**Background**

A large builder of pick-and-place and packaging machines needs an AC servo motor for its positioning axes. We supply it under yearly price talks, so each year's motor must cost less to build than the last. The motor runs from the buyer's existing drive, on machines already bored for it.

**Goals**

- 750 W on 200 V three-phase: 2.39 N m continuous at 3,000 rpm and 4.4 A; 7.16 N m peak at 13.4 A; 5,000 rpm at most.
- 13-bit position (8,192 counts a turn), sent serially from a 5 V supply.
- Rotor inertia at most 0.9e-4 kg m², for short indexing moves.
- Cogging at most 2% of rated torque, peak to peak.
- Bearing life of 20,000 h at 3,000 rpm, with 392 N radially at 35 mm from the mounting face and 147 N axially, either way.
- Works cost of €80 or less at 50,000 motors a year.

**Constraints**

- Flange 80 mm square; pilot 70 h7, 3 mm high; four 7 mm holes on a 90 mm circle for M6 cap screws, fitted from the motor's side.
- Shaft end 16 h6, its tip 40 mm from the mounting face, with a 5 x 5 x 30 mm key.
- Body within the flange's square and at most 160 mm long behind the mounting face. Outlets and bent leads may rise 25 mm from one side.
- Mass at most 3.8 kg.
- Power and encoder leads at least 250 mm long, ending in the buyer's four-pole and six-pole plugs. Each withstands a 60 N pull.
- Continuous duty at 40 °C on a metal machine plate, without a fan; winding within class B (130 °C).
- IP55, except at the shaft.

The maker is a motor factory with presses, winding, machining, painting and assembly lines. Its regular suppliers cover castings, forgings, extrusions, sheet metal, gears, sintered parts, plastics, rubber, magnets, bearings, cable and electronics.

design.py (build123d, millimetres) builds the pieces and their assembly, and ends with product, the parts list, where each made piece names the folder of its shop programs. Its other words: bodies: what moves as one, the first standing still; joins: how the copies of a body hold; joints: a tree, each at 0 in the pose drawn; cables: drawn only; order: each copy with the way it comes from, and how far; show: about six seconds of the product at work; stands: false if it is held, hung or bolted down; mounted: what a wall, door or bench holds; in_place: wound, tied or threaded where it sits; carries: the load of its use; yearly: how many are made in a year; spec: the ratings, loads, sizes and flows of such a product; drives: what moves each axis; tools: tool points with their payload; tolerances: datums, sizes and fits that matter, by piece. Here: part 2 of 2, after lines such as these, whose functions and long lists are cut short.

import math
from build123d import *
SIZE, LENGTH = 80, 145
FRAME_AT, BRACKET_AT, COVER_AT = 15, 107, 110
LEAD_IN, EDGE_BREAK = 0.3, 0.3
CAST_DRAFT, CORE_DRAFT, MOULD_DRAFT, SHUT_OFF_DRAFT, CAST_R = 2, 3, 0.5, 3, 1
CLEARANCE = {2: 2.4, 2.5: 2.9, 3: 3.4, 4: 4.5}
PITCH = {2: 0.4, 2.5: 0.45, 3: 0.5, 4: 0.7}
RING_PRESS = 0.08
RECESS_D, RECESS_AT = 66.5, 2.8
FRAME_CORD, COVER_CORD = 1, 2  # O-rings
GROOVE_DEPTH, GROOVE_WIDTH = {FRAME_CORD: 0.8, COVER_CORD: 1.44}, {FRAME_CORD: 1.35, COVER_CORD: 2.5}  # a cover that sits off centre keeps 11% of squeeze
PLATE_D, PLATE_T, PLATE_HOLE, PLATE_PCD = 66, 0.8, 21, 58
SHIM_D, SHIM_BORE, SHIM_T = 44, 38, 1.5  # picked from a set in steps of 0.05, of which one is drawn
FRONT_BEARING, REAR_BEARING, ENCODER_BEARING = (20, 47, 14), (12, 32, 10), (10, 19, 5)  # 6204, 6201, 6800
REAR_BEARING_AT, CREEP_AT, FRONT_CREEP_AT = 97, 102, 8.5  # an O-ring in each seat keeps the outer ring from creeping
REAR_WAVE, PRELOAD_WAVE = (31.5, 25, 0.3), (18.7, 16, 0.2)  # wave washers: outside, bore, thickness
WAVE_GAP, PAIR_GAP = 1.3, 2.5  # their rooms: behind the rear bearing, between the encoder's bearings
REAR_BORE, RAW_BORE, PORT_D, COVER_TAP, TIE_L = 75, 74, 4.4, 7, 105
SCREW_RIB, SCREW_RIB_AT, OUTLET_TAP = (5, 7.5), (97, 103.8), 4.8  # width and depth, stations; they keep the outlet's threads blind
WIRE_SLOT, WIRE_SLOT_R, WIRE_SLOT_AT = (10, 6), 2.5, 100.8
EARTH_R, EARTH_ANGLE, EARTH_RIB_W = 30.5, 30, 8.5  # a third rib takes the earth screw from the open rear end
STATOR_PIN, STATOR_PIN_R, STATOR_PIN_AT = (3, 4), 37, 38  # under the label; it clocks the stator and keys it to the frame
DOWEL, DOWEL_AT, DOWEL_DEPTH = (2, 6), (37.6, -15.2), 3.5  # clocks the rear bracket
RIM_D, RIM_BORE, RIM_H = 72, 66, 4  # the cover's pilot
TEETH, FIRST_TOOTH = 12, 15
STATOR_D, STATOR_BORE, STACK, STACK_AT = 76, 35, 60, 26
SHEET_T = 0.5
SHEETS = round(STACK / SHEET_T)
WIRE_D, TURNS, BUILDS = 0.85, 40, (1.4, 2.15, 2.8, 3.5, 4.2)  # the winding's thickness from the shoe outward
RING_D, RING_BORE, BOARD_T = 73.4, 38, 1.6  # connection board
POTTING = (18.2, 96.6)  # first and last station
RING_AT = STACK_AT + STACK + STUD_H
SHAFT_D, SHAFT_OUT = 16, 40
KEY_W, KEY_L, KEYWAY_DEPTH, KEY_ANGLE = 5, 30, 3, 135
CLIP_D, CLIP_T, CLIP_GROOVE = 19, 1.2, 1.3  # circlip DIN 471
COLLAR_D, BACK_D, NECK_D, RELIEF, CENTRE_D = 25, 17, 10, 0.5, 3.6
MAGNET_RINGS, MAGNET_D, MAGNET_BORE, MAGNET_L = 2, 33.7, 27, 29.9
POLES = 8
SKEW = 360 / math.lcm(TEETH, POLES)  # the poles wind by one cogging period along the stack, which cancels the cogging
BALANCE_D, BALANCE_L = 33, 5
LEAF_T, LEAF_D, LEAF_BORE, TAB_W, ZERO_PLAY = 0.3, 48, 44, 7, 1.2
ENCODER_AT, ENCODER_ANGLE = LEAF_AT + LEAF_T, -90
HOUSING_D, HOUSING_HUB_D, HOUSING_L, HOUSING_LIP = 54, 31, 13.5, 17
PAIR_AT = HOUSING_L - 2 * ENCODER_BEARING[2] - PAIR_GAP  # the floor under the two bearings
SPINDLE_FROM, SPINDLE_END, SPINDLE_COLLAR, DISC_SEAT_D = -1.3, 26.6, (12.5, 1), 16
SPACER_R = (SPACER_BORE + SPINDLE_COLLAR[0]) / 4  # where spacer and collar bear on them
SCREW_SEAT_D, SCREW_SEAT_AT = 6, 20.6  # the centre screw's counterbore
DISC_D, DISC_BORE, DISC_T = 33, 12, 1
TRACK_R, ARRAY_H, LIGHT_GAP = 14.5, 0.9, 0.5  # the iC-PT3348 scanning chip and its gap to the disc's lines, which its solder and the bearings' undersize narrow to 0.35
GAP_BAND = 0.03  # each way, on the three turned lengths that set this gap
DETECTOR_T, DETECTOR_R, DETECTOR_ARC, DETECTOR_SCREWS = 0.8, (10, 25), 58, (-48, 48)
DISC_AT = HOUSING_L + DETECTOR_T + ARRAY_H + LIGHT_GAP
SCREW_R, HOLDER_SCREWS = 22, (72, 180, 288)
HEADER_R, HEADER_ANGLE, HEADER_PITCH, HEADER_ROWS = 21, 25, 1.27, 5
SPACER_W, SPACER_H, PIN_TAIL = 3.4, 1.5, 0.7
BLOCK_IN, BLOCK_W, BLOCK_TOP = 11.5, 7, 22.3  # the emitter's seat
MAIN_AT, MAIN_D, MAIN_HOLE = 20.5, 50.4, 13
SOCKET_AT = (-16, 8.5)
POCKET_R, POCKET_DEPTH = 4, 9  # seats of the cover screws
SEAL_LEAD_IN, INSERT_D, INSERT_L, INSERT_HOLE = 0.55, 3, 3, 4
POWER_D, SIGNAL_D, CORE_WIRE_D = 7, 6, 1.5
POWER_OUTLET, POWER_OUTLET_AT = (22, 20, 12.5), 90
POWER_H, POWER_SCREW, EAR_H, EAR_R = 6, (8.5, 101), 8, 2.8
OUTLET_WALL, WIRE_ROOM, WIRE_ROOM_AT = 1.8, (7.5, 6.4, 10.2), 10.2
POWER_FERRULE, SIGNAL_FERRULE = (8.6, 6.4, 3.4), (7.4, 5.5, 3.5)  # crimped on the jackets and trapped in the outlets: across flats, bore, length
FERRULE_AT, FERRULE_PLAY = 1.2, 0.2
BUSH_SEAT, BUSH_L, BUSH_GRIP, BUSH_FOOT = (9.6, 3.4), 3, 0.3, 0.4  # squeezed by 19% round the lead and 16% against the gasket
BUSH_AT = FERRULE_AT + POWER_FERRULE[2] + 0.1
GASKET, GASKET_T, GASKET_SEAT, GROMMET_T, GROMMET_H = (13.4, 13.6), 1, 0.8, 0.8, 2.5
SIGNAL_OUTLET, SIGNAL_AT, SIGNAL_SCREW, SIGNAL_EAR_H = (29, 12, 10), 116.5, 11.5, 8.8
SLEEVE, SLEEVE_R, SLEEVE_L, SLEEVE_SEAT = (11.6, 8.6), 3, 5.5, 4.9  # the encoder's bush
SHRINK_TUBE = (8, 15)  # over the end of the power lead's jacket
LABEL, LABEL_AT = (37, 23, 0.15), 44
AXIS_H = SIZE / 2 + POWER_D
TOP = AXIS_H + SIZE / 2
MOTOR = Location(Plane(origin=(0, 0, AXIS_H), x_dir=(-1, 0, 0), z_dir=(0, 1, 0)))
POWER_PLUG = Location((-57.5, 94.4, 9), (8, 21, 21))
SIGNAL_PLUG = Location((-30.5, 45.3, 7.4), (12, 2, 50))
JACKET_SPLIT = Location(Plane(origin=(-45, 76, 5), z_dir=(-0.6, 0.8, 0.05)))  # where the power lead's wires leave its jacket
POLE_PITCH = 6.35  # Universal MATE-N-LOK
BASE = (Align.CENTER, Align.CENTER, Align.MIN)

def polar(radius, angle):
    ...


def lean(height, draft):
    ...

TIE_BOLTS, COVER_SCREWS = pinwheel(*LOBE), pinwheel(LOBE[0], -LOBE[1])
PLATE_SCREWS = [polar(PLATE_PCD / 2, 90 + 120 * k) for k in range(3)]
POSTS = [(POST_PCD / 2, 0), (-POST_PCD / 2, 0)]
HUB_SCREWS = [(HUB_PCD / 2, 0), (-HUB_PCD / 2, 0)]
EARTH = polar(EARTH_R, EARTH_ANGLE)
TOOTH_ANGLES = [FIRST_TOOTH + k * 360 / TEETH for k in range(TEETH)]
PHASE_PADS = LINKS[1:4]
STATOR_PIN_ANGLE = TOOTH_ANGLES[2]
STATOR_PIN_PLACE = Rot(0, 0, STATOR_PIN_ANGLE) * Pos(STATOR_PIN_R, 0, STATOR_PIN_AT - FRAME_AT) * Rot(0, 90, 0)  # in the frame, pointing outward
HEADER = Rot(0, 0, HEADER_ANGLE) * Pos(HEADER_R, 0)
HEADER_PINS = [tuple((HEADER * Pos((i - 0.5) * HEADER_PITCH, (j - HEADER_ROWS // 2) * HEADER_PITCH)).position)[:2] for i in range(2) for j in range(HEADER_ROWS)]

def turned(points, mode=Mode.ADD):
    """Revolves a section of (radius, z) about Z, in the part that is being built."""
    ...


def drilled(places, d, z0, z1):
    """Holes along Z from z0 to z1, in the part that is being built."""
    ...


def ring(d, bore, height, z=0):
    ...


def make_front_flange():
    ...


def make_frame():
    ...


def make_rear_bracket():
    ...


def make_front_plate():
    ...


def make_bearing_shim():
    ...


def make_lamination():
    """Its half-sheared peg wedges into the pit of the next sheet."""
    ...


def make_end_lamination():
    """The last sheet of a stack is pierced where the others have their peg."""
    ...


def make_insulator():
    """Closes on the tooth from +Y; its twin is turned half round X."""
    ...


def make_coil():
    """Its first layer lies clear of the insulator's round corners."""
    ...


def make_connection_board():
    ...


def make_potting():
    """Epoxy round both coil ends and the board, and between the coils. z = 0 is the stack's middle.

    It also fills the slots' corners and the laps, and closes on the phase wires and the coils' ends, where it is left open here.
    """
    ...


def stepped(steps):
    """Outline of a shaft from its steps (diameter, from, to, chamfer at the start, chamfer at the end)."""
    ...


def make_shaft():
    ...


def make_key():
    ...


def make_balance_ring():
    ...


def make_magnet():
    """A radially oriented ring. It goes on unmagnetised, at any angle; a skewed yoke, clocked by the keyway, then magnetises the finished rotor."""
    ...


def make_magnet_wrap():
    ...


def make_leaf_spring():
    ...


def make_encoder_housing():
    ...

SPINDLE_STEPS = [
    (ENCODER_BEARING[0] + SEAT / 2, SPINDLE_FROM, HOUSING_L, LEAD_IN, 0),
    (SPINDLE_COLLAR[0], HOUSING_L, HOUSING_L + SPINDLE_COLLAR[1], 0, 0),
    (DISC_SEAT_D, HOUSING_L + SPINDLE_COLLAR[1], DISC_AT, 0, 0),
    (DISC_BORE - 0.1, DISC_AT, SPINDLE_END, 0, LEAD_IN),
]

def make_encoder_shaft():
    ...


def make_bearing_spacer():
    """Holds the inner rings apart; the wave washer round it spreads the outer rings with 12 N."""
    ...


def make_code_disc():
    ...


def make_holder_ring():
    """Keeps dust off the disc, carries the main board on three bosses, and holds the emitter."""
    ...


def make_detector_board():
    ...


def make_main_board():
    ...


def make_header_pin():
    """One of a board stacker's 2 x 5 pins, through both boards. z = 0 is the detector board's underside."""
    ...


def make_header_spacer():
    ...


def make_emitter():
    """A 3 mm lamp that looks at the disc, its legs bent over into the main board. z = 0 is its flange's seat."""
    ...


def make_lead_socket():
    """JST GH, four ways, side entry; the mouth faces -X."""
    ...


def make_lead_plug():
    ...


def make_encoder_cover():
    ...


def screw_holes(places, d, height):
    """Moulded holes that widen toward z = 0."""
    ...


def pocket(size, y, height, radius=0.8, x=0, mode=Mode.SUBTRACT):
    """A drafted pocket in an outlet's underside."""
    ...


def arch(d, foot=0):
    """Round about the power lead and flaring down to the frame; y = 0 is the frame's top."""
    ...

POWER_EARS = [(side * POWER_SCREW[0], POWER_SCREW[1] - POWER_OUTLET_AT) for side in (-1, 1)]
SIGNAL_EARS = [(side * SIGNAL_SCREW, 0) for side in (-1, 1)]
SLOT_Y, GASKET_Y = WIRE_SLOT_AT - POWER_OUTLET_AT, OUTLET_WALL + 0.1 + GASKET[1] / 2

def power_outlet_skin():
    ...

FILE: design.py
def make_power_outlet():
    """From the front: the wall that takes the lead's pull, the ferrule's pocket, the bush's seat, and the room where the wires turn down."""
    width, length, height = POWER_OUTLET
    flat, corner = (POWER_FERRULE[0] + FERRULE_PLAY) / 2, (POWER_FERRULE[0] + FERRULE_PLAY) / math.sqrt(3)
    foot = flat + lean(POWER_H, 2 * MOULD_DRAFT)
    with BuildPart() as outlet:
        add(power_outlet_skin())
        with BuildPart(mode=Mode.SUBTRACT):
            with BuildSketch(Plane.XZ):
                Polygon((-foot, 0), (foot, 0), (flat, POWER_H + corner / 2), (0, POWER_H + corner), (-flat, POWER_H + corner / 2), align=None)
            extrude(amount=-length)
            pocket((width, BUSH_AT + FERRULE_PLAY), FERRULE_AT + (BUSH_AT - FERRULE_PLAY) / 2, height, mode=Mode.INTERSECT)
        with BuildPart(mode=Mode.SUBTRACT):
            extrude(Plane.XZ * arch(BUSH_SEAT[0]), length, dir=(0, 1, 0))
            pocket((width, BUSH_SEAT[1]), BUSH_AT + BUSH_L / 2, height, mode=Mode.INTERSECT)
        pocket(WIRE_ROOM[:2], WIRE_ROOM_AT, WIRE_ROOM[2])
        extrude(Plane.XZ * arch(POWER_D + 0.3), BUSH_AT, both=True, mode=Mode.SUBTRACT)
        pocket((GASKET[0] + 0.2, GASKET[1] + 0.2), GASKET_Y, GASKET_SEAT)
        # Coring outside the gasket
        pocket((POWER_OUTLET[0] - 2 * OUTLET_WALL, 2), length - OUTLET_WALL - 1, EAR_H - OUTLET_WALL)
        for x, _ in POWER_EARS:
            pocket((1.8, 5.4), OUTLET_WALL + 2.7, EAR_H, x=x)
        screw_holes(POWER_EARS, CLEARANCE[2.5] - 0.2, EAR_H)
    return outlet.part


def make_power_bush():
    """Seals on the lead's jacket behind the ferrule, along Z; drawn as moulded, into its seat and the gasket."""
    with BuildPart() as bush:
        with BuildSketch():
            add(arch(BUSH_SEAT[0] + 2 * BUSH_GRIP, GASKET_T - BUSH_FOOT))
            with Locations((0, POWER_H)):
                Circle(POWER_D / 2, mode=Mode.SUBTRACT)
        extrude(amount=BUSH_L)
    return bush.part


def make_outlet_gasket():
    """Seals the outlet to the frame; its collar lines the wire slot."""
    with BuildPart() as gasket:
        with BuildSketch():
            RectangleRounded(*GASKET, 1)
        extrude(amount=GASKET_T)
        for wall, top, mode in ((0, 0, Mode.ADD), (GROMMET_T, GASKET_T, Mode.SUBTRACT)):
            with BuildSketch(Plane.XY.offset(top)):
                with Locations((0, SLOT_Y - GASKET_Y)):
                    RectangleRounded(*[side - 2 * wall for side in WIRE_SLOT], WIRE_SLOT_R - wall)
            extrude(amount=-top - GROMMET_H, mode=mode)
    return gasket.part


def signal_outlet_skin():
    width, length, height = SIGNAL_OUTLET
    with BuildPart() as skin:
        with BuildSketch():
            RectangleRounded(width, length, 2)
        extrude(amount=height, taper=2 * MOULD_DRAFT)
        fillet(skin.edges().group_by(Axis.Z)[-1], 0.6)
        with BuildSketch(Plane.XY.offset(SIGNAL_EAR_H)):
            with Locations(*[(x + math.copysign(EAR_R, x), y) for x, y in SIGNAL_EARS]):
                SlotCenterToCenter(2 * EAR_R, 2 * EAR_R)
        extrude(amount=height, mode=Mode.SUBTRACT)
    return skin.part


def make_encoder_outlet():
    """From the cover up: the bush's seat, the ferrule's pocket, and the roof that takes the lead's pull."""
    height, roof = SIGNAL_OUTLET[2], SLEEVE_SEAT + SIGNAL_FERRULE[2]
    with BuildPart() as outlet:
        add(signal_outlet_skin())
        pocket([side + 2 * lean(SLEEVE_SEAT, 2 * MOULD_DRAFT) for side in SLEEVE], 0, SLEEVE_SEAT, SLEEVE_R)
        with BuildSketch(Plane.XY.offset(SLEEVE_SEAT)):
            RegularPolygon((SIGNAL_FERRULE[0] + FERRULE_PLAY) / 2, 6, major_radius=False)
        extrude(amount=SIGNAL_FERRULE[2], taper=MOULD_DRAFT, mode=Mode.SUBTRACT)
        drilled([(0, 0)], SIGNAL_D + 0.4, roof, height)
        screw_holes(SIGNAL_EARS, CLEARANCE[2], SIGNAL_EAR_H)
        with BuildSketch():  # coring beside the bush
            with GridLocations(SLEEVE[0] + 4.6, 0, 2, 1):
                SlotOverall(SIGNAL_OUTLET[1] - 2 * OUTLET_WALL, 1.6, rotation=90)
        extrude(amount=SIGNAL_EAR_H - OUTLET_WALL, taper=MOULD_DRAFT, mode=Mode.SUBTRACT)
    return outlet.part


def make_encoder_bush():
    """The outlet squeezes it by a tenth of its length, which closes it on the lead and on the cover."""
    with BuildPart() as bush:
        with BuildSketch():
            RectangleRounded(*SLEEVE, SLEEVE_R)
            Circle(SIGNAL_D / 2, mode=Mode.SUBTRACT)
        extrude(amount=SLEEVE_L)
    return bush.part


def make_label():
    with BuildPart() as label:
        with BuildSketch():
            RectangleRounded(*LABEL[:2], 1)
        extrude(amount=LABEL[2])
    return label.part


# ---------------------------------------------------------------- bought parts

def make_ferrule(flats, bore, length):
    """As crimped: it bites into the jacket, and its flats keep the lead from turning."""
    with BuildPart() as ferrule:
        with BuildSketch():
            RegularPolygon(flats / 2, 6, major_radius=False)
            Circle(bore / 2, mode=Mode.SUBTRACT)
        extrude(amount=length)
    return ferrule.part


def make_shrink_tube():
    return ring(SHRINK_TUBE[0], POWER_D, SHRINK_TUBE[1], -SHRINK_TUBE[1])


def make_power_plug():
    """Four poles in a row, with a latch at each side. The wires enter at y = 0; its contacts are left out."""
    width, body, nose, thick = 27, 15.5, 12, 8
    with BuildPart() as plug:
        Box(width, body, thick, align=(Align.CENTER, Align.MIN, Align.CENTER))
        with BuildSketch(Plane.XZ.offset(-body)):
            with GridLocations(POLE_PITCH, 0, 4, 1):
                RectangleRounded(5.4, 6.4, 1.5)
                Circle(1.8, mode=Mode.SUBTRACT)
        extrude(amount=-nose)
        with BuildSketch(Plane.XY):
            Polygon((13, 10.5), (14.6, 10.5), (15.4, 3), (16.8, 3), (15.8, 12), (15.6, 21), (16.5, 21), (15.4, 25), (14.5, 25), (14.5, 13), (13, 13), align=None)
            mirror(about=Plane.YZ)
        extrude(amount=3, both=True)
        with Locations((0, 1, 0)), GridLocations(width - 9, 0, 2, 1):  # lugs for a strain relief
            Box(6, 2, thick + 4)
        with Locations((1.5 * POLE_PITCH, body, thick / 2 - 1)):  # the rib that marks pole 1
            Box(1.2, 20, 1.8, align=BASE)
        with BuildSketch(Plane.XZ):
            with GridLocations(POLE_PITCH, 0, 4, 1):
                Circle(2.2)
        extrude(amount=-8, mode=Mode.SUBTRACT)
    return plug.part


def make_encoder_plug():
    """The lead enters at y = 0."""
    with BuildPart() as hood:
        with BuildSketch(Plane.YZ):
            Polygon((0, 0), (0, 6.5), (3.5, 6.5), (3.5, 5.9), (4.5, 5.9), (4.5, 6.5), (7, 6.5), (7, 5), (13.5, 5), (17.5, 9.4), (25, 9.4), (25, 8.9), (26.5, 8.9), (26.5, 9.4), (32, 9.4), (32, 8.2), (38, 8.2), (38, 6.4), (32.5, 6.4), (32.5, 0), align=None)
            mirror(about=Plane.XZ)
        extrude(amount=5.2, both=True)
        with BuildSketch(Plane.YZ):  # release buttons
            Polygon((7.5, 4), (7.5, 8.2), (9, 8.2), (14, 6), (15, 4), align=None)
            mirror(about=Plane.XZ)
        extrude(amount=4, both=True)
        with Locations((0, 23, 0)):
            Box(11.2, 9, 15)
        with BuildSketch(Plane.XZ):
            Circle(SIGNAL_D / 2 + 0.1)
        extrude(amount=-6, mode=Mode.SUBTRACT)
    return hood.part


def make_plug_shell():
    with BuildPart() as shell:
        with BuildSketch(Plane.XZ.offset(-32.5)):
            RectangleRounded(6.4, 11.4, 1)
        extrude(amount=-9)
        with BuildSketch(Plane.XZ.offset(-41.5)):
            Rectangle(5.4, 10.4)
        extrude(amount=2, mode=Mode.SUBTRACT)
    return shell.part


def make_plug_insert():
    with BuildPart() as insert:
        with BuildSketch(Plane.XZ.offset(-39.5)):
            Rectangle(5.4, 10.4)
            Rectangle(1.8, 7, mode=Mode.SUBTRACT)
        extrude(amount=-4.5)
    return insert.part


HEADS = {2: (4, 1.6), 2.5: (5, 2.1), 3: (5.6, 2.4), 4: (8, 3.1)}  # ISO 7045: across, high


def shank(d, length):
    point = 0.12 * d
    return [(0, -length), (d / 2 - point, -length), (d / 2, point - length), (d / 2, 0)]


def make_pan_screw(d, length):
    across, high = HEADS[d]
    with BuildPart() as screw:
        turned(shank(d, length) + [(across / 2, 0), (across / 2, 0.45 * high), (0.42 * across, 0.78 * high), (0.29 * across, high), (0, high)])
        for plane in (Plane.XZ, Plane.YZ):
            with BuildSketch(plane):
                Polygon((-0.26 * across, high), (-0.07 * across, 0.3 * high), (0.07 * across, 0.3 * high), (0.26 * across, high), align=None)
            extrude(amount=0.06 * across, both=True, mode=Mode.SUBTRACT)
    return screw.part


def make_socket_screw(d, length, head, key):
    """head: its outline (radius, z) from the rim up."""
    high = head[-1][1]
    with BuildPart() as screw:
        turned(shank(d, length) + head + [(0, high)])
        with BuildSketch(Plane.XY.offset(high)):
            RegularPolygon(key / 2, 6, major_radius=False)
        extrude(amount=-0.55 * high, mode=Mode.SUBTRACT)
    return screw.part


def make_button_screw(length):
    return make_socket_screw(4, length, [(3.8, 0), (3.8, 0.35), (3.45, 0.9), (2.6, 1.65), (1.55, 2.2)], 2.5)


def make_inner_ring(bore, outside, width):
    return ring(bore + 0.32 * (outside - bore), bore, width)


def make_outer_ring(bore, outside, width):
    inside = (bore + 0.32 * (outside - bore)) / 2 + 0.3
    with BuildPart() as race:
        turned([(inside, 0), *stepped([(outside, 0, width, LEAD_IN, LEAD_IN)]), (inside, width)])
    return race.part


def make_o_ring(seat, cord):
    with BuildPart() as seal:
        Torus((seat - cord) / 2, cord / 2)
    return seal.part


def make_circlip():
    with BuildPart() as clip:
        with BuildSketch():
            with Locations((-0.5, 0)):
                Circle(CLIP_D / 2 + 2.1)
            with Locations(*[polar(CLIP_D / 2 + 2, a) for a in (-14, 14)]):
                Circle(2)
                Circle(1, mode=Mode.SUBTRACT)
            Circle(CLIP_D / 2, mode=Mode.SUBTRACT)
            Rectangle(CLIP_D, 2, align=(Align.MIN, Align.CENTER), mode=Mode.SUBTRACT)
        extrude(amount=CLIP_T)
    return clip.part


def make_wave_washer(d, bore, thickness, gap):
    """Three waves, drawn 0.1 into the faces that they press on."""
    rise = (gap + 0.2 - thickness) / 2
    with BuildPart() as washer:
        for start in range(0, 360, 120):
            for a in range(start, start + 121, 15):
                with BuildSketch(Plane.XZ.rotated((0, 0, a))):
                    with Locations(((d + bore) / 4, gap / 2 + rise * math.cos(math.radians(3 * a)))):
                        Rectangle((d - bore) / 2, thickness)
            loft(ruled=True)
    return washer.part


def make_dowel(d, length):
    with BuildPart() as dowel:
        turned([(0, 0), *stepped([(d, 0, length, d / 10, d / 10)]), (0, length)])
    return dowel.part


def make_insert():
    return ring(INSERT_D, 2, INSERT_L, -INSERT_L)


LUG_T, LOCK_WASHER = 0.8, (8, 4.3, 0.5)


def make_lock_washer():
    return ring(*LOCK_WASHER)


def make_earth_lug():
    with BuildPart() as lug:
        with BuildSketch():
            Circle(4)
            Rectangle(7, 3.4, align=(Align.MIN, Align.CENTER))
            Circle(2.15, mode=Mode.SUBTRACT)
        extrude(amount=LUG_T)
        with Locations((8, 0, 1.7)):
            Cylinder(1.7, 5, rotation=(0, 90, 0))
            Cylinder(CORE_WIRE_D / 2 + 0.05, 5, rotation=(0, 90, 0), mode=Mode.SUBTRACT)
    return lug.part


# ---------------------------------------------------------------- assembly

def at(station, x=0, y=0, turn=0):
    return MOTOR * Location((x, y, station), (0, 0, turn))


FLIP = Rot(180, 0, 0)
ENCODER = at(ENCODER_AT, turn=ENCODER_ANGLE)
TOOTH_PLACES = [at(STACK_AT + STACK / 2, turn=a) for a in TOOTH_ANGLES]
LUG = at(SCREW_RIB_AT[1], *EARTH, turn=EARTH_ANGLE + 115)
LEAD_SOCKET = ENCODER * Pos(*SOCKET_AT, MAIN_AT + BOARD_T)

if __name__ == "__main__":
    lamination, end_lamination, insulator, coil = make_lamination(), make_end_lamination(), make_insulator(), make_coil()
    magnet, balance_ring, header_pin, header_spacer = make_magnet(), make_balance_ring(), make_header_pin(), make_header_spacer()
    small_inner, small_outer = make_inner_ring(*ENCODER_BEARING), make_outer_ring(*ENCODER_BEARING)
    tie_bolt = make_button_screw(TIE_L)
    plate_screw, cover_screw, leaf_screw = make_pan_screw(3, 6), make_pan_screw(3, 35), make_pan_screw(2.5, 5)
    detector_screw, holder_screw = make_pan_screw(2, 4), make_pan_screw(2, 12)
    outlet_screw, gland_screw, insert = make_pan_screw(2.5, 12), make_pan_screw(2, 12), make_insert()
    small_bearings = [ENCODER * Pos(0, 0, z) for z in (HOUSING_L - ENCODER_BEARING[2], PAIR_AT)]
    between_bearings = ENCODER * Pos(0, 0, PAIR_AT + ENCODER_BEARING[2])
    assembly = Compound(children=[
        at(FRAME_AT) * make_frame(),  # Frame-1
        at(0) * make_front_flange(),  # Front flange-1
        at(BRACKET_AT) * make_rear_bracket(),  # Rear bracket-1
        at(RECESS_AT) * make_front_plate(),  # Front plate-1
        at(-SHIM_T) * make_bearing_shim(),  # Bearing shim-1
        *[at(RECESS_AT - PLATE_T, *p) * FLIP * plate_screw for p in PLATE_SCREWS],  # Plate screw
        *[at(COVER_AT, *p) * tie_bolt for p in TIE_BOLTS],  # Tie bolt
        at(FRAME_AT) * STATOR_PIN_PLACE * make_dowel(*STATOR_PIN),  # Stator pin-1
        at(BRACKET_AT - DOWEL_DEPTH, *DOWEL_AT) * make_dowel(*DOWEL),  # Bracket dowel-1
        at(FRAME_AT + GROOVE_WIDTH[FRAME_CORD] / 2) * make_o_ring(STATOR_D, FRAME_CORD),  # Flange seal-1
        at(BRACKET_AT - GROOVE_WIDTH[FRAME_CORD] / 2) * make_o_ring(REAR_BORE, FRAME_CORD),  # Bracket seal-1
        at(COVER_AT + GROOVE_WIDTH[COVER_CORD] / 2) * make_o_ring(RIM_D, COVER_CORD),  # Cover seal-1
        *[at(STACK_AT + k * SHEET_T, turn=a) * lamination for a in TOOTH_ANGLES for k in range(SHEETS - 1)],  # Lamination
        *[at(STACK_AT + STACK - SHEET_T, turn=a) * end_lamination for a in TOOTH_ANGLES],  # End lamination
        *[place * side * insulator for place in TOOTH_PLACES for side in (Pos(), FLIP)],  # Insulator
        *[place * coil for place in TOOTH_PLACES],  # Coil
        at(RING_AT) * make_connection_board(),  # Connection board-1
        at(STACK_AT + STACK / 2) * make_potting(),  # Potting-1
        LUG * make_earth_lug(),  # Earth lug-1
        LUG * Pos(0, 0, LUG_T) * make_lock_washer(),  # Lock washer-1
        LUG * Pos(0, 0, LUG_T + LOCK_WASHER[2]) * make_button_screw(8),  # Earth screw-1
        at(0, turn=KEY_ANGLE) * make_shaft(),  # Shaft-1
        at(0, turn=KEY_ANGLE) * make_key(),  # Key-1
        *[at(STACK_AT + (k + 0.5) * STACK / MAGNET_RINGS - MAGNET_L / 2) * magnet for k in range(MAGNET_RINGS)],  # Magnet
        at(STACK_AT) * make_magnet_wrap(),  # Magnet wrap-1
        *[at(station) * balance_ring for station in (STACK_AT - BALANCE_L, STACK_AT + STACK)],  # Balance ring
        at(0) * make_inner_ring(*FRONT_BEARING),  # Front bearing inner-1
        at(0) * make_outer_ring(*FRONT_BEARING),  # Front bearing outer-1
        at(FRONT_CREEP_AT) * make_o_ring(FRONT_BEARING[1] + 2 * FRAME_CORD - 0.5, FRAME_CORD),  # Front creep ring-1
        at(-CLIP_T) * make_circlip(),  # Circlip-1
        at(REAR_BEARING_AT) * make_inner_ring(*REAR_BEARING),  # Rear bearing inner-1
        at(REAR_BEARING_AT) * make_outer_ring(*REAR_BEARING),  # Rear bearing outer-1
        at(CREEP_AT) * make_o_ring(REAR_BEARING[1] + 2 * FRAME_CORD - 0.5, FRAME_CORD),  # Creep ring-1
        at(REAR_BEARING_AT + REAR_BEARING[2]) * make_wave_washer(*REAR_WAVE, WAVE_GAP),  # Wave washer-1
        ENCODER * make_encoder_housing(),  # Encoder housing-1
        ENCODER * make_encoder_shaft(),  # Encoder shaft-1
        *[place * small_inner for place in small_bearings],  # Encoder bearing inner
        *[place * small_outer for place in small_bearings],  # Encoder bearing outer
        between_bearings * make_bearing_spacer(),  # Bearing spacer-1
        between_bearings * make_wave_washer(*PRELOAD_WAVE, PAIR_GAP),  # Preload washer-1
        ENCODER * Pos(0, 0, SCREW_SEAT_AT) * make_socket_screw(3, 20, [(2.75, 0), (2.75, 2.7), (2.5, 3)], 2.5),  # Centre screw-1
        ENCODER * Pos(0, 0, -LEAF_T) * make_leaf_spring(),  # Leaf spring-1
        *[ENCODER * Pos(*p, -LEAF_T) * FLIP * leaf_screw for p in HUB_SCREWS],  # Leaf screw
        *[at(ENCODER_AT, *p) * leaf_screw for p in POSTS],  # Leaf screw
        ENCODER * Pos(0, 0, DISC_AT) * make_code_disc(),  # Code disc-1
        ENCODER * Pos(0, 0, HOUSING_L) * make_detector_board(),  # Detector board-1
        *[ENCODER * Pos(*polar(SCREW_R, a), HOUSING_L + DETECTOR_T) * detector_screw for a in DETECTOR_SCREWS],  # Detector screw
        *[ENCODER * Location((*p, HOUSING_L), (0, 0, HEADER_ANGLE)) * header_pin for p in HEADER_PINS],  # Header pin
        *[ENCODER * HEADER * Pos(0, 0, z) * header_spacer for z in (HOUSING_L + DETECTOR_T, MAIN_AT - SPACER_H)],  # Header spacer
        ENCODER * make_holder_ring(),  # Holder ring-1
        ENCODER * Pos(0, 0, MAIN_AT) * make_main_board(),  # Main board-1
        *[ENCODER * Pos(*polar(SCREW_R, a), MAIN_AT + BOARD_T) * holder_screw for a in HOLDER_SCREWS],  # Holder screw
        ENCODER * Pos(TRACK_R, 0, BLOCK_TOP) * make_emitter(),  # Emitter-1
        LEAD_SOCKET * make_lead_socket(),  # Lead socket-1
        LEAD_SOCKET * make_lead_plug(),  # Lead plug-1
        at(COVER_AT) * make_encoder_cover(),  # Encoder cover-1
        *[at(LENGTH - POCKET_DEPTH, *p) * cover_screw for p in COVER_SCREWS],  # Cover screw
        Pos(0, POWER_OUTLET_AT, TOP) * make_power_outlet(),  # Power outlet-1
        Pos(0, POWER_OUTLET_AT + GASKET_Y, TOP) * make_outlet_gasket(),  # Outlet gasket-1
        at(POWER_OUTLET_AT + BUSH_AT, 0, SIZE / 2) * make_power_bush(),  # Power bush-1
        at(POWER_OUTLET_AT + FERRULE_AT, 0, SIZE / 2 + POWER_H, 90) * make_ferrule(*POWER_FERRULE),  # Power ferrule-1
        *[Pos(x, POWER_OUTLET_AT + y, TOP + EAR_H) * outlet_screw for x, y in POWER_EARS],  # Outlet screw
        Pos(0, SIGNAL_AT, TOP) * make_encoder_outlet(),  # Encoder outlet-1
        Pos(0, SIGNAL_AT, TOP) * make_encoder_bush(),  # Encoder bush-1
        Pos(0, SIGNAL_AT, TOP + SLEEVE_SEAT) * make_ferrule(*SIGNAL_FERRULE),  # Encoder ferrule-1
        *[Pos(x, SIGNAL_AT, TOP) * insert for x, y in SIGNAL_EARS],  # Insert
        *[Pos(x, SIGNAL_AT, TOP + SIGNAL_EAR_H) * gland_screw for x, y in SIGNAL_EARS],  # Gland screw
        Pos(0, LABEL_AT, TOP) * make_label(),  # Label-1
        JACKET_SPLIT * make_shrink_tube(),  # Shrink tube-1
        POWER_PLUG * make_power_plug(),  # Power plug-1
        SIGNAL_PLUG * make_encoder_plug(),  # Encoder plug-1
        SIGNAL_PLUG * make_plug_shell(),  # Plug shell-1
        SIGNAL_PLUG * make_plug_insert(),  # Plug insert-1
    ])


# ---------------------------------------------------------------- leads

def lead(d, finish, *points):
    """A cable through (x, y, z) or ((x, y, z), heading); a heading that is left out follows the neighbours."""
    places = [Vector(*(p[0] if len(p) == 2 else p)) for p in points]
    through = []
    for k, (p, here) in enumerate(zip(points, places)):
        way = Vector(*p[1]) if len(p) == 2 else (here - places[k - 1]).normalized() + (places[k + 1] - here).normalized()
        through.append(["stator", [round(v, 2) for v in here], [round(v, 3) for v in way.normalized()]])
    return {"d": d, "finish": finish, "through": through}


def on(place, point, heading):
    """A point and a heading on a placed part."""
    here = (place * Pos(*point)).position
    return tuple(here), tuple((place * Pos(*point) * Pos(*heading)).position - here)


FORWARD, REARWARD, UP, DOWN = (0, -1, 0), (0, 1, 0), (0, 0, 1), (0, 0, -1)
JACKET_END = POWER_OUTLET_AT + BUSH_AT + BUSH_L
WIRE_BEND, WIRE_PITCH = 3 * CORE_WIRE_D, 1.8
WIRE_DROP = JACKET_END + WIRE_BEND
SPLIT = on(JACKET_SPLIT, (0, 0, 0), (0, 0, 1))
WIRE_COLOURS = ("#c0281e plastic", "white plastic", "#27477f plastic", "#4f9a3a plastic")  # U, V, W, earth
SIGNAL_COLOURS = ("#c0281e plastic", "black plastic", "#7fb2e5 plastic", "white plastic")  # 5 V, 0 V, PS, /PS: pins 1 to 4 of the main board's socket


def out_of_jacket(k):
    x = (1.5 - k) * WIRE_PITCH
    return ((x, JACKET_END, TOP + POWER_H), REARWARD), ((x, WIRE_DROP, TOP + POWER_H - WIRE_BEND), DOWN), ((x, WIRE_DROP, TOP - 3), DOWN)


def phase_wire(k):
    pad = on(at(RING_AT + BOARD_T), (*PHASE_PADS[2 - k], 0), (0, 0, -1))
    (x, y, z), rise = pad[0], POTTING[1] - RING_AT - BOARD_T
    return lead(CORE_WIRE_D, WIRE_COLOURS[k], *out_of_jacket(k), (0.75 * x + 0.2, WIRE_DROP, z + 5.5), ((x, y + rise, z), FORWARD), pad)


def plug_wire(k):
    x, y, z = SPLIT[0]
    return lead(CORE_WIRE_D, WIRE_COLOURS[k], ((x + 1.5 - k, y + 0.7 * (1.5 - k), z + (-1) ** k), SPLIT[1]),
                *[on(POWER_PLUG, ((1.5 - k) * POLE_PITCH, depth, 0), (0, 1, 0)) for depth in (1, 8)])


def signal_wire(k):
    """110 long, with a bight beside the encoder: it is plugged in while the cover is still off."""
    out, back = (k % 2 - 0.5) * 1.2, (0.5 - k // 2) * 1.2
    (x, y, z), heading = on(LEAD_SOCKET, (-4.85, (1.5 - k) * 1.25, 2.1), (1, 0, 0))
    bight = [(78, 118 + back), (50, 120 + back), (25, 121 + back), (14 + 2 * back, 126.5), (25, 132 - back), (50, 134 - back), (75, 137 - back)]  # angle, station
    return lead(1, SIGNAL_COLOURS[k], *[((out, SIGNAL_AT + back, height), DOWN) for height in (TOP + 1, TOP - 4)],
                *[(across, station, AXIS_H + up) for angle, station in bight for across, up in [polar(31 + out, angle)]],
                ((x + 6, y - back, z + 8.5 + out), (-1, 0, -0.3)), ((x, y, z + 1), DOWN), ((x, y, z), heading))


# Supply, all from the drive, which holds the fuses, the overload protection and the stop circuit:
#   200 V three-phase, 4.4 A rated, 13.4 A peak: power plug poles 1 to 3 (U, V, W), power lead 4 x 0.75 mm2, connection board, 3 x 4 coils in star
#   protective earth: pole 4, earth lug on a rib of the frame, and by the bare joint faces and tie bolts to flange and bracket
#   5 V, 0.15 A: encoder plug pins 1 and 2, encoder lead, main board (3.3 V regulator), and by the pin header the scanning chip, which feeds the emitter
#   position and motor data: RS-485 pair from the main board to pins 5 and 6; the shield ends on the plug's shell
CABLES = [
    lead(POWER_D, "black rubber", ((0, JACKET_END, TOP + POWER_H), FORWARD), ((0, POWER_OUTLET_AT, TOP + POWER_H), FORWARD), (7.5, 77, 93.5), (24, 73, 95.3), (48.5, 64, 91.5),
         (67, 48, 72), (71, 36, 45), (63.5, 31, 18), ((40, 31, 3.5), (-1, 0.1, 0)), ((5, 41, 3.5), (-1, 0.35, 0)), ((-22, 53, 3.5), (-1, 0.6, 0)),
         on(JACKET_SPLIT, (0, 0, -SHRINK_TUBE[1]), (0, 0, 1)), SPLIT),
    lead(SIGNAL_D, "black rubber", ((0, SIGNAL_AT, TOP + 1), UP), ((0, SIGNAL_AT, TOP + SIGNAL_OUTLET[2] - 1), UP), ((0, 107, 104), FORWARD), (0.3, 88, 103), (5.7, 67, 102.2), (14.6, 52, 99.4),
         (28, 38, 91), (48.4, 26, 71.8), (57.5, 21, 46), (56.5, 20, 23), ((34, 18, 3.4), (-1, 0, -0.05)), ((5, 23, 3.2), (-1, 0.35, 0)), ((-17, 35, 3.6), (-1, 0.7, 0.1)),
         *[on(SIGNAL_PLUG, (0, y, 0), (0, 1, 0)) for y in (0, 6)]),
    *[phase_wire(k) for k in range(3)],
    lead(CORE_WIRE_D, WIRE_COLOURS[3], *out_of_jacket(3), (-5, WIRE_DROP + 2, AXIS_H + 30), (-11.5, WIRE_DROP + 3, AXIS_H + 25.5),
         *[on(LUG, (x, 0, 1.7), (-1, 0, 0)) for x in (11, 6)]),
    *[plug_wire(k) for k in range(4)],
    *[signal_wire(k) for k in range(4)],
]


# ---------------------------------------------------------------- product

def copies(name, count):
    return [f"{name}-{k + 1}" for k in range(count)]


def put(names, way=REARWARD, travel=30):
    return {"put": names.split(", ") if isinstance(names, str) else names, "from": list(way), "travel": travel}


def stack(tooth):
    """The sheets of one tooth, front to rear."""
    return [f"Lamination-{tooth * (SHEETS - 1) + k + 1}" for k in range(SHEETS - 1)] + [f"End lamination-{tooth + 1}"]


def wound_tooth(k):
    x, y = polar(1, TOOTH_ANGLES[k] + 90)
    return {"group": f"tooth {k + 1}", "steps": [
        *[put(sheet, REARWARD, 2) for sheet in stack(k)],
        put(f"Insulator-{2 * k + 1}", (-x, 0, y), 15), put(f"Insulator-{2 * k + 2}", (x, 0, -y), 15),
        {"put": [f"Coil-{k + 1}"], "in_place": "wound"}]}


def made(name, material, finish, **more):
    return name, {"folder": name.lower().replace(" ", "_"), "material": material, "finish": finish, **more}


def bought(name, sold_as, finish=None, material=None, grams=None, **more):
    return name, {"bought": sold_as, **{k: v for k, v in (("finish", finish), ("material", material), ("grams", grams)) if v}, **more}


BLACK_PAINT, BLACK_PLASTIC = "#242322 paint", "#242322 plastic"
MAGNETS, COILS, INSULATORS = copies("Magnet", MAGNET_RINGS), copies("Coil", TEETH), copies("Insulator", 2 * TEETH)
PINS, SPACERS = copies("Header pin", len(HEADER_PINS)), copies("Header spacer", 2)

SPINDLE_SEAT = [SPINDLE_STEPS[0][0] / 2, 0, HOUSING_L / 2]

product = {
    "name": "AC servo motor, 750 W, 80 mm flange",
    "yearly": 50000,
    "pieces": dict([
        made("Frame", "aluminium 6063-T6", BLACK_PAINT),
        made("Front flange", "aluminium A380", "aluminium", inside=BLACK_PAINT),
        made("Rear bracket", "aluminium A380", BLACK_PAINT),
        made("Front plate", "steel DC01", "#453d30 paint"),
        made("Bearing shim", "stainless spring steel 301", "stainless steel"),
        made("Lamination", "electrical steel M400-50A", "steel"),
        made("End lamination", "electrical steel M400-50A", "steel"),
        made("Insulator", "PPS-GF40", "#d9cfb4 plastic"),
        made("Connection board", "FR4", "green plastic"),
        made("Shaft", "steel C45", "steel"),
        made("Balance ring", "aluminium 6061-T6", "aluminium"),
        made("Encoder housing", "aluminium A380", "aluminium"),
        made("Encoder shaft", "stainless steel 303", "stainless steel"),
        made("Bearing spacer", "stainless steel 303", "stainless steel"),
        made("Leaf spring", "stainless spring steel 301", "stainless steel"),
        made("Holder ring", "PPS-GF40", "black plastic"),
        made("Detector board", "FR4", "green plastic"),
        made("Main board", "FR4", "green plastic"),
        made("Encoder cover", "PBT-GF30 V0", BLACK_PLASTIC),
        made("Power outlet", "PBT-GF30 V0", BLACK_PLASTIC),
        made("Encoder outlet", "PBT-GF30 V0", BLACK_PLASTIC),
        made("Power bush", "rubber NBR", "black rubber"),
        made("Encoder bush", "rubber NBR", "black rubber"),
        made("Outlet gasket", "rubber NBR", "black rubber"),
        # Wire, resin and tape are bought by the reel or drum, and take their shape in the motor
        bought("Coil", f"enamelled copper wire {WIRE_D} mm, grade 2, {TURNS} turns", "copper", "copper", 31),
        bought("Potting", "filled epoxy potting resin, class F", "#5a3a1c plastic", "epoxy", 105),
        bought("Magnet", f"radial NdFeB ring magnet N42SH, {MAGNET_D} x {MAGNET_BORE} x {MAGNET_L}, {POLES} poles skewed by {SKEW:g} degrees over both rings", "nickel", "NdFeB", 72),
        bought("Magnet wrap", "glass banding tape 0.1 mm, resin-impregnated, two layers, cured and turned to size", "#d8c690 plastic", "glass fibre", 1.7),
        bought("Key", "parallel key DIN 6885 A 5 x 5 x 30", "steel", "steel C45", 5.7),
        bought("Circlip", "circlip DIN 471 20 x 1.2", "blackened steel", "spring steel", 1.3, flexible=True),
        bought("Wave washer", "wave spring washer 31.5 x 25 x 0.3 for a 6201, free height 3", "blackened steel", "spring steel", 0.7, flexible=True),
        bought("Preload washer", "wave spring washer 18.7 x 16 x 0.2 for a 6800, free height 3.2", "blackened steel", "spring steel", 0.12, flexible=True),
        *[bought(f"{where} bearing {part}", f"BEARING {size}") for where, size in (("Front", 6204), ("Rear", 6201), ("Encoder", 6800)) for part in ("inner", "outer")],
        bought("Flange seal", f"ORING {STATOR_D - 2 * FRAME_CORD}x{FRAME_CORD}"),
        bought("Bracket seal", f"ORING {REAR_BORE - 2 * FRAME_CORD}x{FRAME_CORD}"),
        bought("Cover seal", f"ORING {RIM_D - 2 * COVER_CORD:g}x{COVER_CORD}"),
        bought("Creep ring", f"ORING {REAR_BEARING[1] - 0.5}x{FRAME_CORD}"),
        bought("Front creep ring", f"ORING {FRONT_BEARING[1] - 0.5}x{FRAME_CORD}"),
        bought("Stator pin", f"ISO2338 {STATOR_PIN[0]}x{STATOR_PIN[1]}"),
        bought("Bracket dowel", f"ISO2338 {DOWEL[0]}x{DOWEL[1]}"),
        # All screws go in with thread locker, except the earth screw, which has its lock washer
        bought("Tie bolt", f"motor tie bolt M4 x {TIE_L}, button head, class 10.9", "blackened steel", "bolt steel 23MnB4", 10.8,
               threads=[{"male": True, "d": 4, "pitch": PITCH[4], "from": [0, 0, 20 - TIE_L], "to": [0, 0, -TIE_L]}]),
        bought("Plate screw", "ISO7045 M3x6", "blackened steel"),
        bought("Cover screw", "ISO7045 M3x35", "blackened steel"),
        bought("Outlet screw", "ISO7045 M2.5x12", "blackened steel"),
        bought("Gland screw", "ISO7045 M2x12", "blackened steel"),
        bought("Insert", f"INSERT M2x{INSERT_L}"),
        bought("Earth screw", "ISO7380 M4x8", "zinc steel"),
        bought("Centre screw", "ISO4762 M3x20"),
        bought("Leaf screw", "ISO7045 M2.5x5"),
        bought("Detector screw", "ISO7045 M2x4"),
        bought("Holder screw", "ISO7045 M2x12"),
        bought("Lock washer", "serrated lock washer DIN 6798 A 4.3", "zinc steel", "spring steel", 0.13),
        bought("Earth lug", "crimp ring terminal M4, 1 mm2", "tin", "copper", 0.6),
        bought("Power ferrule", "crimp ferrule for a 7 mm cable", "stainless steel", "stainless steel 304", 0.85),
        bought("Encoder ferrule", "crimp ferrule for a 6 mm cable", "stainless steel", "stainless steel 304", 0.65),
        bought("Shrink tube", "heat-shrink tube 9.5 mm, 15 long", "black plastic", "LDPE", 0.2),
        bought("Code disc", "glass code disc 33 x 12 x 1 for the iC-PT3348, 2048 lines with index and commutation tracks", "clear", "glass", 1.9),
        bought("Emitter", "point-source infrared LED 3 mm with collimating lens, 850 nm, 20 mA", "clear", "epoxy", 0.2),
        bought("Header pin", "board stacker header 2 x 5, 1.27 mm pitch", "brass", "brass", 0.013),
        bought("Header spacer", "board stacker header 2 x 5, 1.27 mm pitch", "black plastic", "PA6", 0.04),
        bought("Lead socket", "JST GH connector, 4 ways, 1 A, side entry", "#e8e2d0 plastic", "PA6", 0.2),
        bought("Lead plug", "JST GH connector, 4 ways, 1 A, side entry", "white plastic", "PA6", 0.1),
        bought("Power plug", "Universal MATE-N-LOK plug, 4 poles, 600 V 15 A", "#efebe6 plastic", "PA6", 8),
        bought("Encoder plug", "shielded serial encoder plug, 6 poles, 5 V", "#8f9899 plastic", "PBT-GF30", 8),
        bought("Plug shell", "shielded serial encoder plug, 6 poles, 5 V", "nickel", "steel DC01", 3),
        bought("Plug insert", "shielded serial encoder plug, 6 poles, 5 V", "black plastic", "PBT-GF30", 0.5),
        bought("Label", "self-adhesive polyester label 37 x 23", "#dcdcd8 plastic", "PET", 0.2),
    ]),
    "bodies": {
        "stator": ["Frame-1"],
        "rotor": ["Shaft-1", "Key-1", *MAGNETS, "Magnet wrap-1", *copies("Balance ring", 2), "Front bearing inner-1", "Circlip-1", "Rear bearing inner-1",
                  "Encoder shaft-1", *copies("Encoder bearing inner", 2), "Bearing spacer-1", "Code disc-1", "Centre screw-1"],
    },
    "joins": [
        *[[a, b, "press"] for k in range(TEETH) for a, b in zip(stack(k), stack(k)[1:])],
        # The frame is shrunk on the ring of teeth, and the resin bonds both; only the bond is listed
        *[[part, "Potting-1", "glue"] for part in (*copies("End lamination", TEETH), *INSULATORS, *COILS, "Connection board-1", "Frame-1")],
        *[[part, "Frame-1", "press"] for part in ("Stator pin-1", "Bracket dowel-1")],
        *[[coil, "Connection board-1", "solder"] for coil in COILS],
        *[[part, "Shaft-1", "press"] for part in (*copies("Balance ring", 2), "Front bearing inner-1", "Rear bearing inner-1", "Key-1")],
        # The magnets are glued on with a heat-curing silicone adhesive of low outgassing, which sets with the whole rotor at 120 C; the wrap is cured no hotter
        *[[magnet, part, "glue"] for magnet in MAGNETS for part in ("Shaft-1", "Magnet wrap-1")],
        *[[part, "Encoder shaft-1", "press"] for part in copies("Encoder bearing inner", 2)],
        *[[part, "Encoder housing-1", "glue"] for part in copies("Encoder bearing outer", 2)],
        ["Code disc-1", "Encoder shaft-1", "glue"],
        *[[pin, spacer, "press"] for pin in PINS for spacer in SPACERS],
        *[[pin, "Detector board-1", "solder"] for pin in PINS],
        *[[part, "Main board-1", "solder"] for part in (*PINS, "Emitter-1", "Lead socket-1")],
        ["Creep ring-1", "Rear bearing outer-1", "press"],  # rubber squeezed by a fifth, in which the bearing can still slide
        ["Front creep ring-1", "Front bearing outer-1", "press"],  # rubber squeezed by a fifth
        *[[part, "Encoder cover-1", "press"] for part in copies("Insert", 2)],  # knurled and set with heat
        ["Label-1", "Frame-1", "glue"],
    ],
    "joints": [{"name": "shaft", "type": "hinge", "on": "stator", "moves": "rotor", "at": [0, 0, AXIS_H], "axis": list(FORWARD)}],
    # Hot, the winding gives 2.6 N m at 4.4 A and 7.2 N m at 13.4 A; cold, it makes 197 V between phases at 5000 rpm
    "drives": [{"joint": "shaft", "by": ["Coil-1", "Magnet-1"], "rated": 2.39, "peak": 7.16, "speed": 5000 * 6, "brake": False}],
    "tools": [{"on": "Shaft-1", "at": [0, 5 - SHAFT_OUT, AXIS_H], "payload_kg": 40}],
    "cables": CABLES,
    # Both leads come made up, with plugs, ferrule and bush, the encoder's with its outlet too; the order leaves the cables out
    "order": [
        *[wound_tooth(k) for k in range(TEETH)],
        {"group": "wound stator", "steps": [*[put(f"@tooth {k + 1}", REARWARD, 80) for k in range(TEETH)], put("Connection board-1", REARWARD, 6)]},
        {"group": "flange", "steps": [put("Front flange-1"), put("Flange seal-1", REARWARD, 6), put("Front creep ring-1", FORWARD, 15)]},
        {"group": "bracket", "steps": [put("Rear bracket-1"), put("Bracket seal-1", FORWARD, 6), put("Cover seal-1", REARWARD, 6), put("Wave washer-1", FORWARD, 15),
                                       put("Creep ring-1", FORWARD, 10)]},
        {"group": "rotor", "steps": [
            put("Shaft-1"), put("Balance ring-1", FORWARD, 70), *[put(magnet, REARWARD, 100) for magnet in MAGNETS], put("Balance ring-2", REARWARD, 40),
            {"put": ["Magnet wrap-1"], "in_place": "wound"},  # then turned, magnetised and balanced
            put("Front bearing inner-1, Front bearing outer-1", FORWARD, 60), put("Circlip-1", FORWARD, 45), put("Rear bearing inner-1, Rear bearing outer-1", REARWARD, 28),
            put("Key-1", (-polar(1, KEY_ANGLE)[0], 0, polar(1, KEY_ANGLE)[1]), 8)]},
        {"group": "encoder spindle", "steps": [put("Encoder shaft-1"), put("Encoder bearing inner-1, Encoder bearing outer-1", FORWARD, 18), put("Bearing spacer-1", FORWARD, 12)]},
        {"group": "detector", "steps": [put("Detector board-1"), put(PINS + SPACERS, REARWARD, 8)]},
        {"group": "main board", "steps": [put("Main board-1"), put("Lead socket-1", REARWARD, 8)]},
        {"group": "encoder", "steps": [
            # The spindle is pressed into the front bearing on an anvil, and the outer rings' glue sets under the washer's preload
            put("Encoder housing-1"), put("Encoder bearing inner-2, Encoder bearing outer-2", REARWARD, 15), put("Preload washer-1", REARWARD, 10), put("@encoder spindle", REARWARD, 18),
            put("Leaf spring-1", FORWARD, 5), put("Leaf screw-1, Leaf screw-2", FORWARD, 10),
            put("@detector", REARWARD, 10), put(copies("Detector screw", 2), REARWARD, 10), put("Code disc-1", REARWARD, 14),
            put("Holder ring-1", REARWARD, 15), put("@main board", REARWARD, 10), put(copies("Holder screw", 3), REARWARD, 16), put("Emitter-1", REARWARD, 8)]},
        {"group": "cover", "steps": [put("Encoder cover-1"), put(copies("Insert", 2), UP, 6)]},
        put("Frame-1"), put("Stator pin-1", (-polar(1, STATOR_PIN_ANGLE)[0], 0, polar(1, STATOR_PIN_ANGLE)[1]), 8), put("Bracket dowel-1", REARWARD, 6),
        put("@wound stator", FORWARD, 90),  # the frame is heated to 180 C; the groove of the tooth between the V and W pads runs on the pin
        # The power lead's wires come in through the gasket, and are connected from the open rear end
        put("Outlet gasket-1", UP, 5), put("Power bush-1", UP, 12), put("Power ferrule-1", UP, 12),
        put("Earth lug-1", REARWARD, 10), put("Lock washer-1", REARWARD, 10), put("Earth screw-1", REARWARD, 15), {"put": ["Potting-1"], "in_place": "poured"},
        put("@flange", FORWARD, 10), put("@bracket", REARWARD, 15), put(copies("Tie bolt", 4), REARWARD, 115),
        put("@rotor", FORWARD, 130), put("Bearing shim-1", FORWARD, 45), put("Front plate-1", FORWARD, 48), put(copies("Plate screw", 3), FORWARD, 14),
        # A direct current holds the rotor. A hollow socket on the spindle's hexagon turns the disc to its zero, and holds it while a key through the socket tightens the centre screw
        put("@encoder", REARWARD, 15), put("Leaf screw-3, Leaf screw-4", REARWARD, 30), put("Centre screw-1", REARWARD, 30),
        put("Lead plug-1", UP, 8),  # it has come through the cover's hole
        put("@cover", REARWARD, 35), put(copies("Cover screw", 4), REARWARD, 45),
        put("Power outlet-1", UP, 15), put(copies("Outlet screw", 2), UP, 18),
        put("Encoder bush-1", UP, 10), put("Encoder ferrule-1", UP, 10), put("Encoder outlet-1", UP, 12), put(copies("Gland screw", 2), UP, 18),
        put("Label-1", UP, 5), put("Shrink tube-1", SPLIT[1], 20), put("Power plug-1", (-1, 0, 0), 30), put("Encoder plug-1, Plug shell-1, Plug insert-1", (-1, 0, 0), 30),
    ],
    "show": [{"move": {"shaft": 90}, "seconds": 0.8}, {"move": {"shaft": 180}, "seconds": 0.8}, {"move": {"shaft": 900}, "seconds": 2.4, "steady": True}, {"move": {"shaft": 0}, "seconds": 2}],
    "stands": False,  # in use it is bolted on by its flange
    "mounted": ["Front flange-1"],
    "carries": [{"on": ["Shaft-1"], "newtons": 392}],
    "tolerances": {
        "Shaft": {"features": [{"at": [(COLLAR_D + RING_PRESS) / 2, 0, z], "size": "h7"} for z in (STACK_AT - BALANCE_L / 2, STACK_AT + STACK + BALANCE_L / 2)]},
        "Balance ring": {"features": [{"at": [COLLAR_D / 2, 0, BALANCE_L / 2], "size": "H7"}]},
        "Frame": {"features": [{"at": [STATOR_D / 2, 0, STACK_AT + STACK / 2 - FRAME_AT], "size": "JS6"}]},
        "Encoder housing": {"features": [{"at": [(HOUSING_LIP + ENCODER_BEARING[1]) / 4, 0, PAIR_AT], "place": GAP_BAND}]},
        "Bearing spacer": {"features": [{"at": [SPACER_R, 0, PAIR_GAP], "place": GAP_BAND}]},
        "Encoder shaft": {"datums": [[(DISC_BORE + DISC_SEAT_D) / 4, 0, DISC_AT], SPINDLE_SEAT],
                          "features": [{"at": [SPACER_R, 0, HOUSING_L], "place": GAP_BAND}, {"at": SPINDLE_SEAT, "size": [-0.004, 0.002]}]},  # 10 k5
    },
    "spec": {
        "grams": 3400, "volts": 200, "watts": 750, "ip": 55,
        "mates": [["Front flange-1", "PCD 90"]],
        "loads": [{"joint": "shaft", "newton_metres": 7.16}, *[{"on": "Shaft-1", "newtons": 147, "way": list(way), "at": [0, -SHAFT_OUT, AXIS_H]} for way in (FORWARD, REARWARD)]],
    },
}
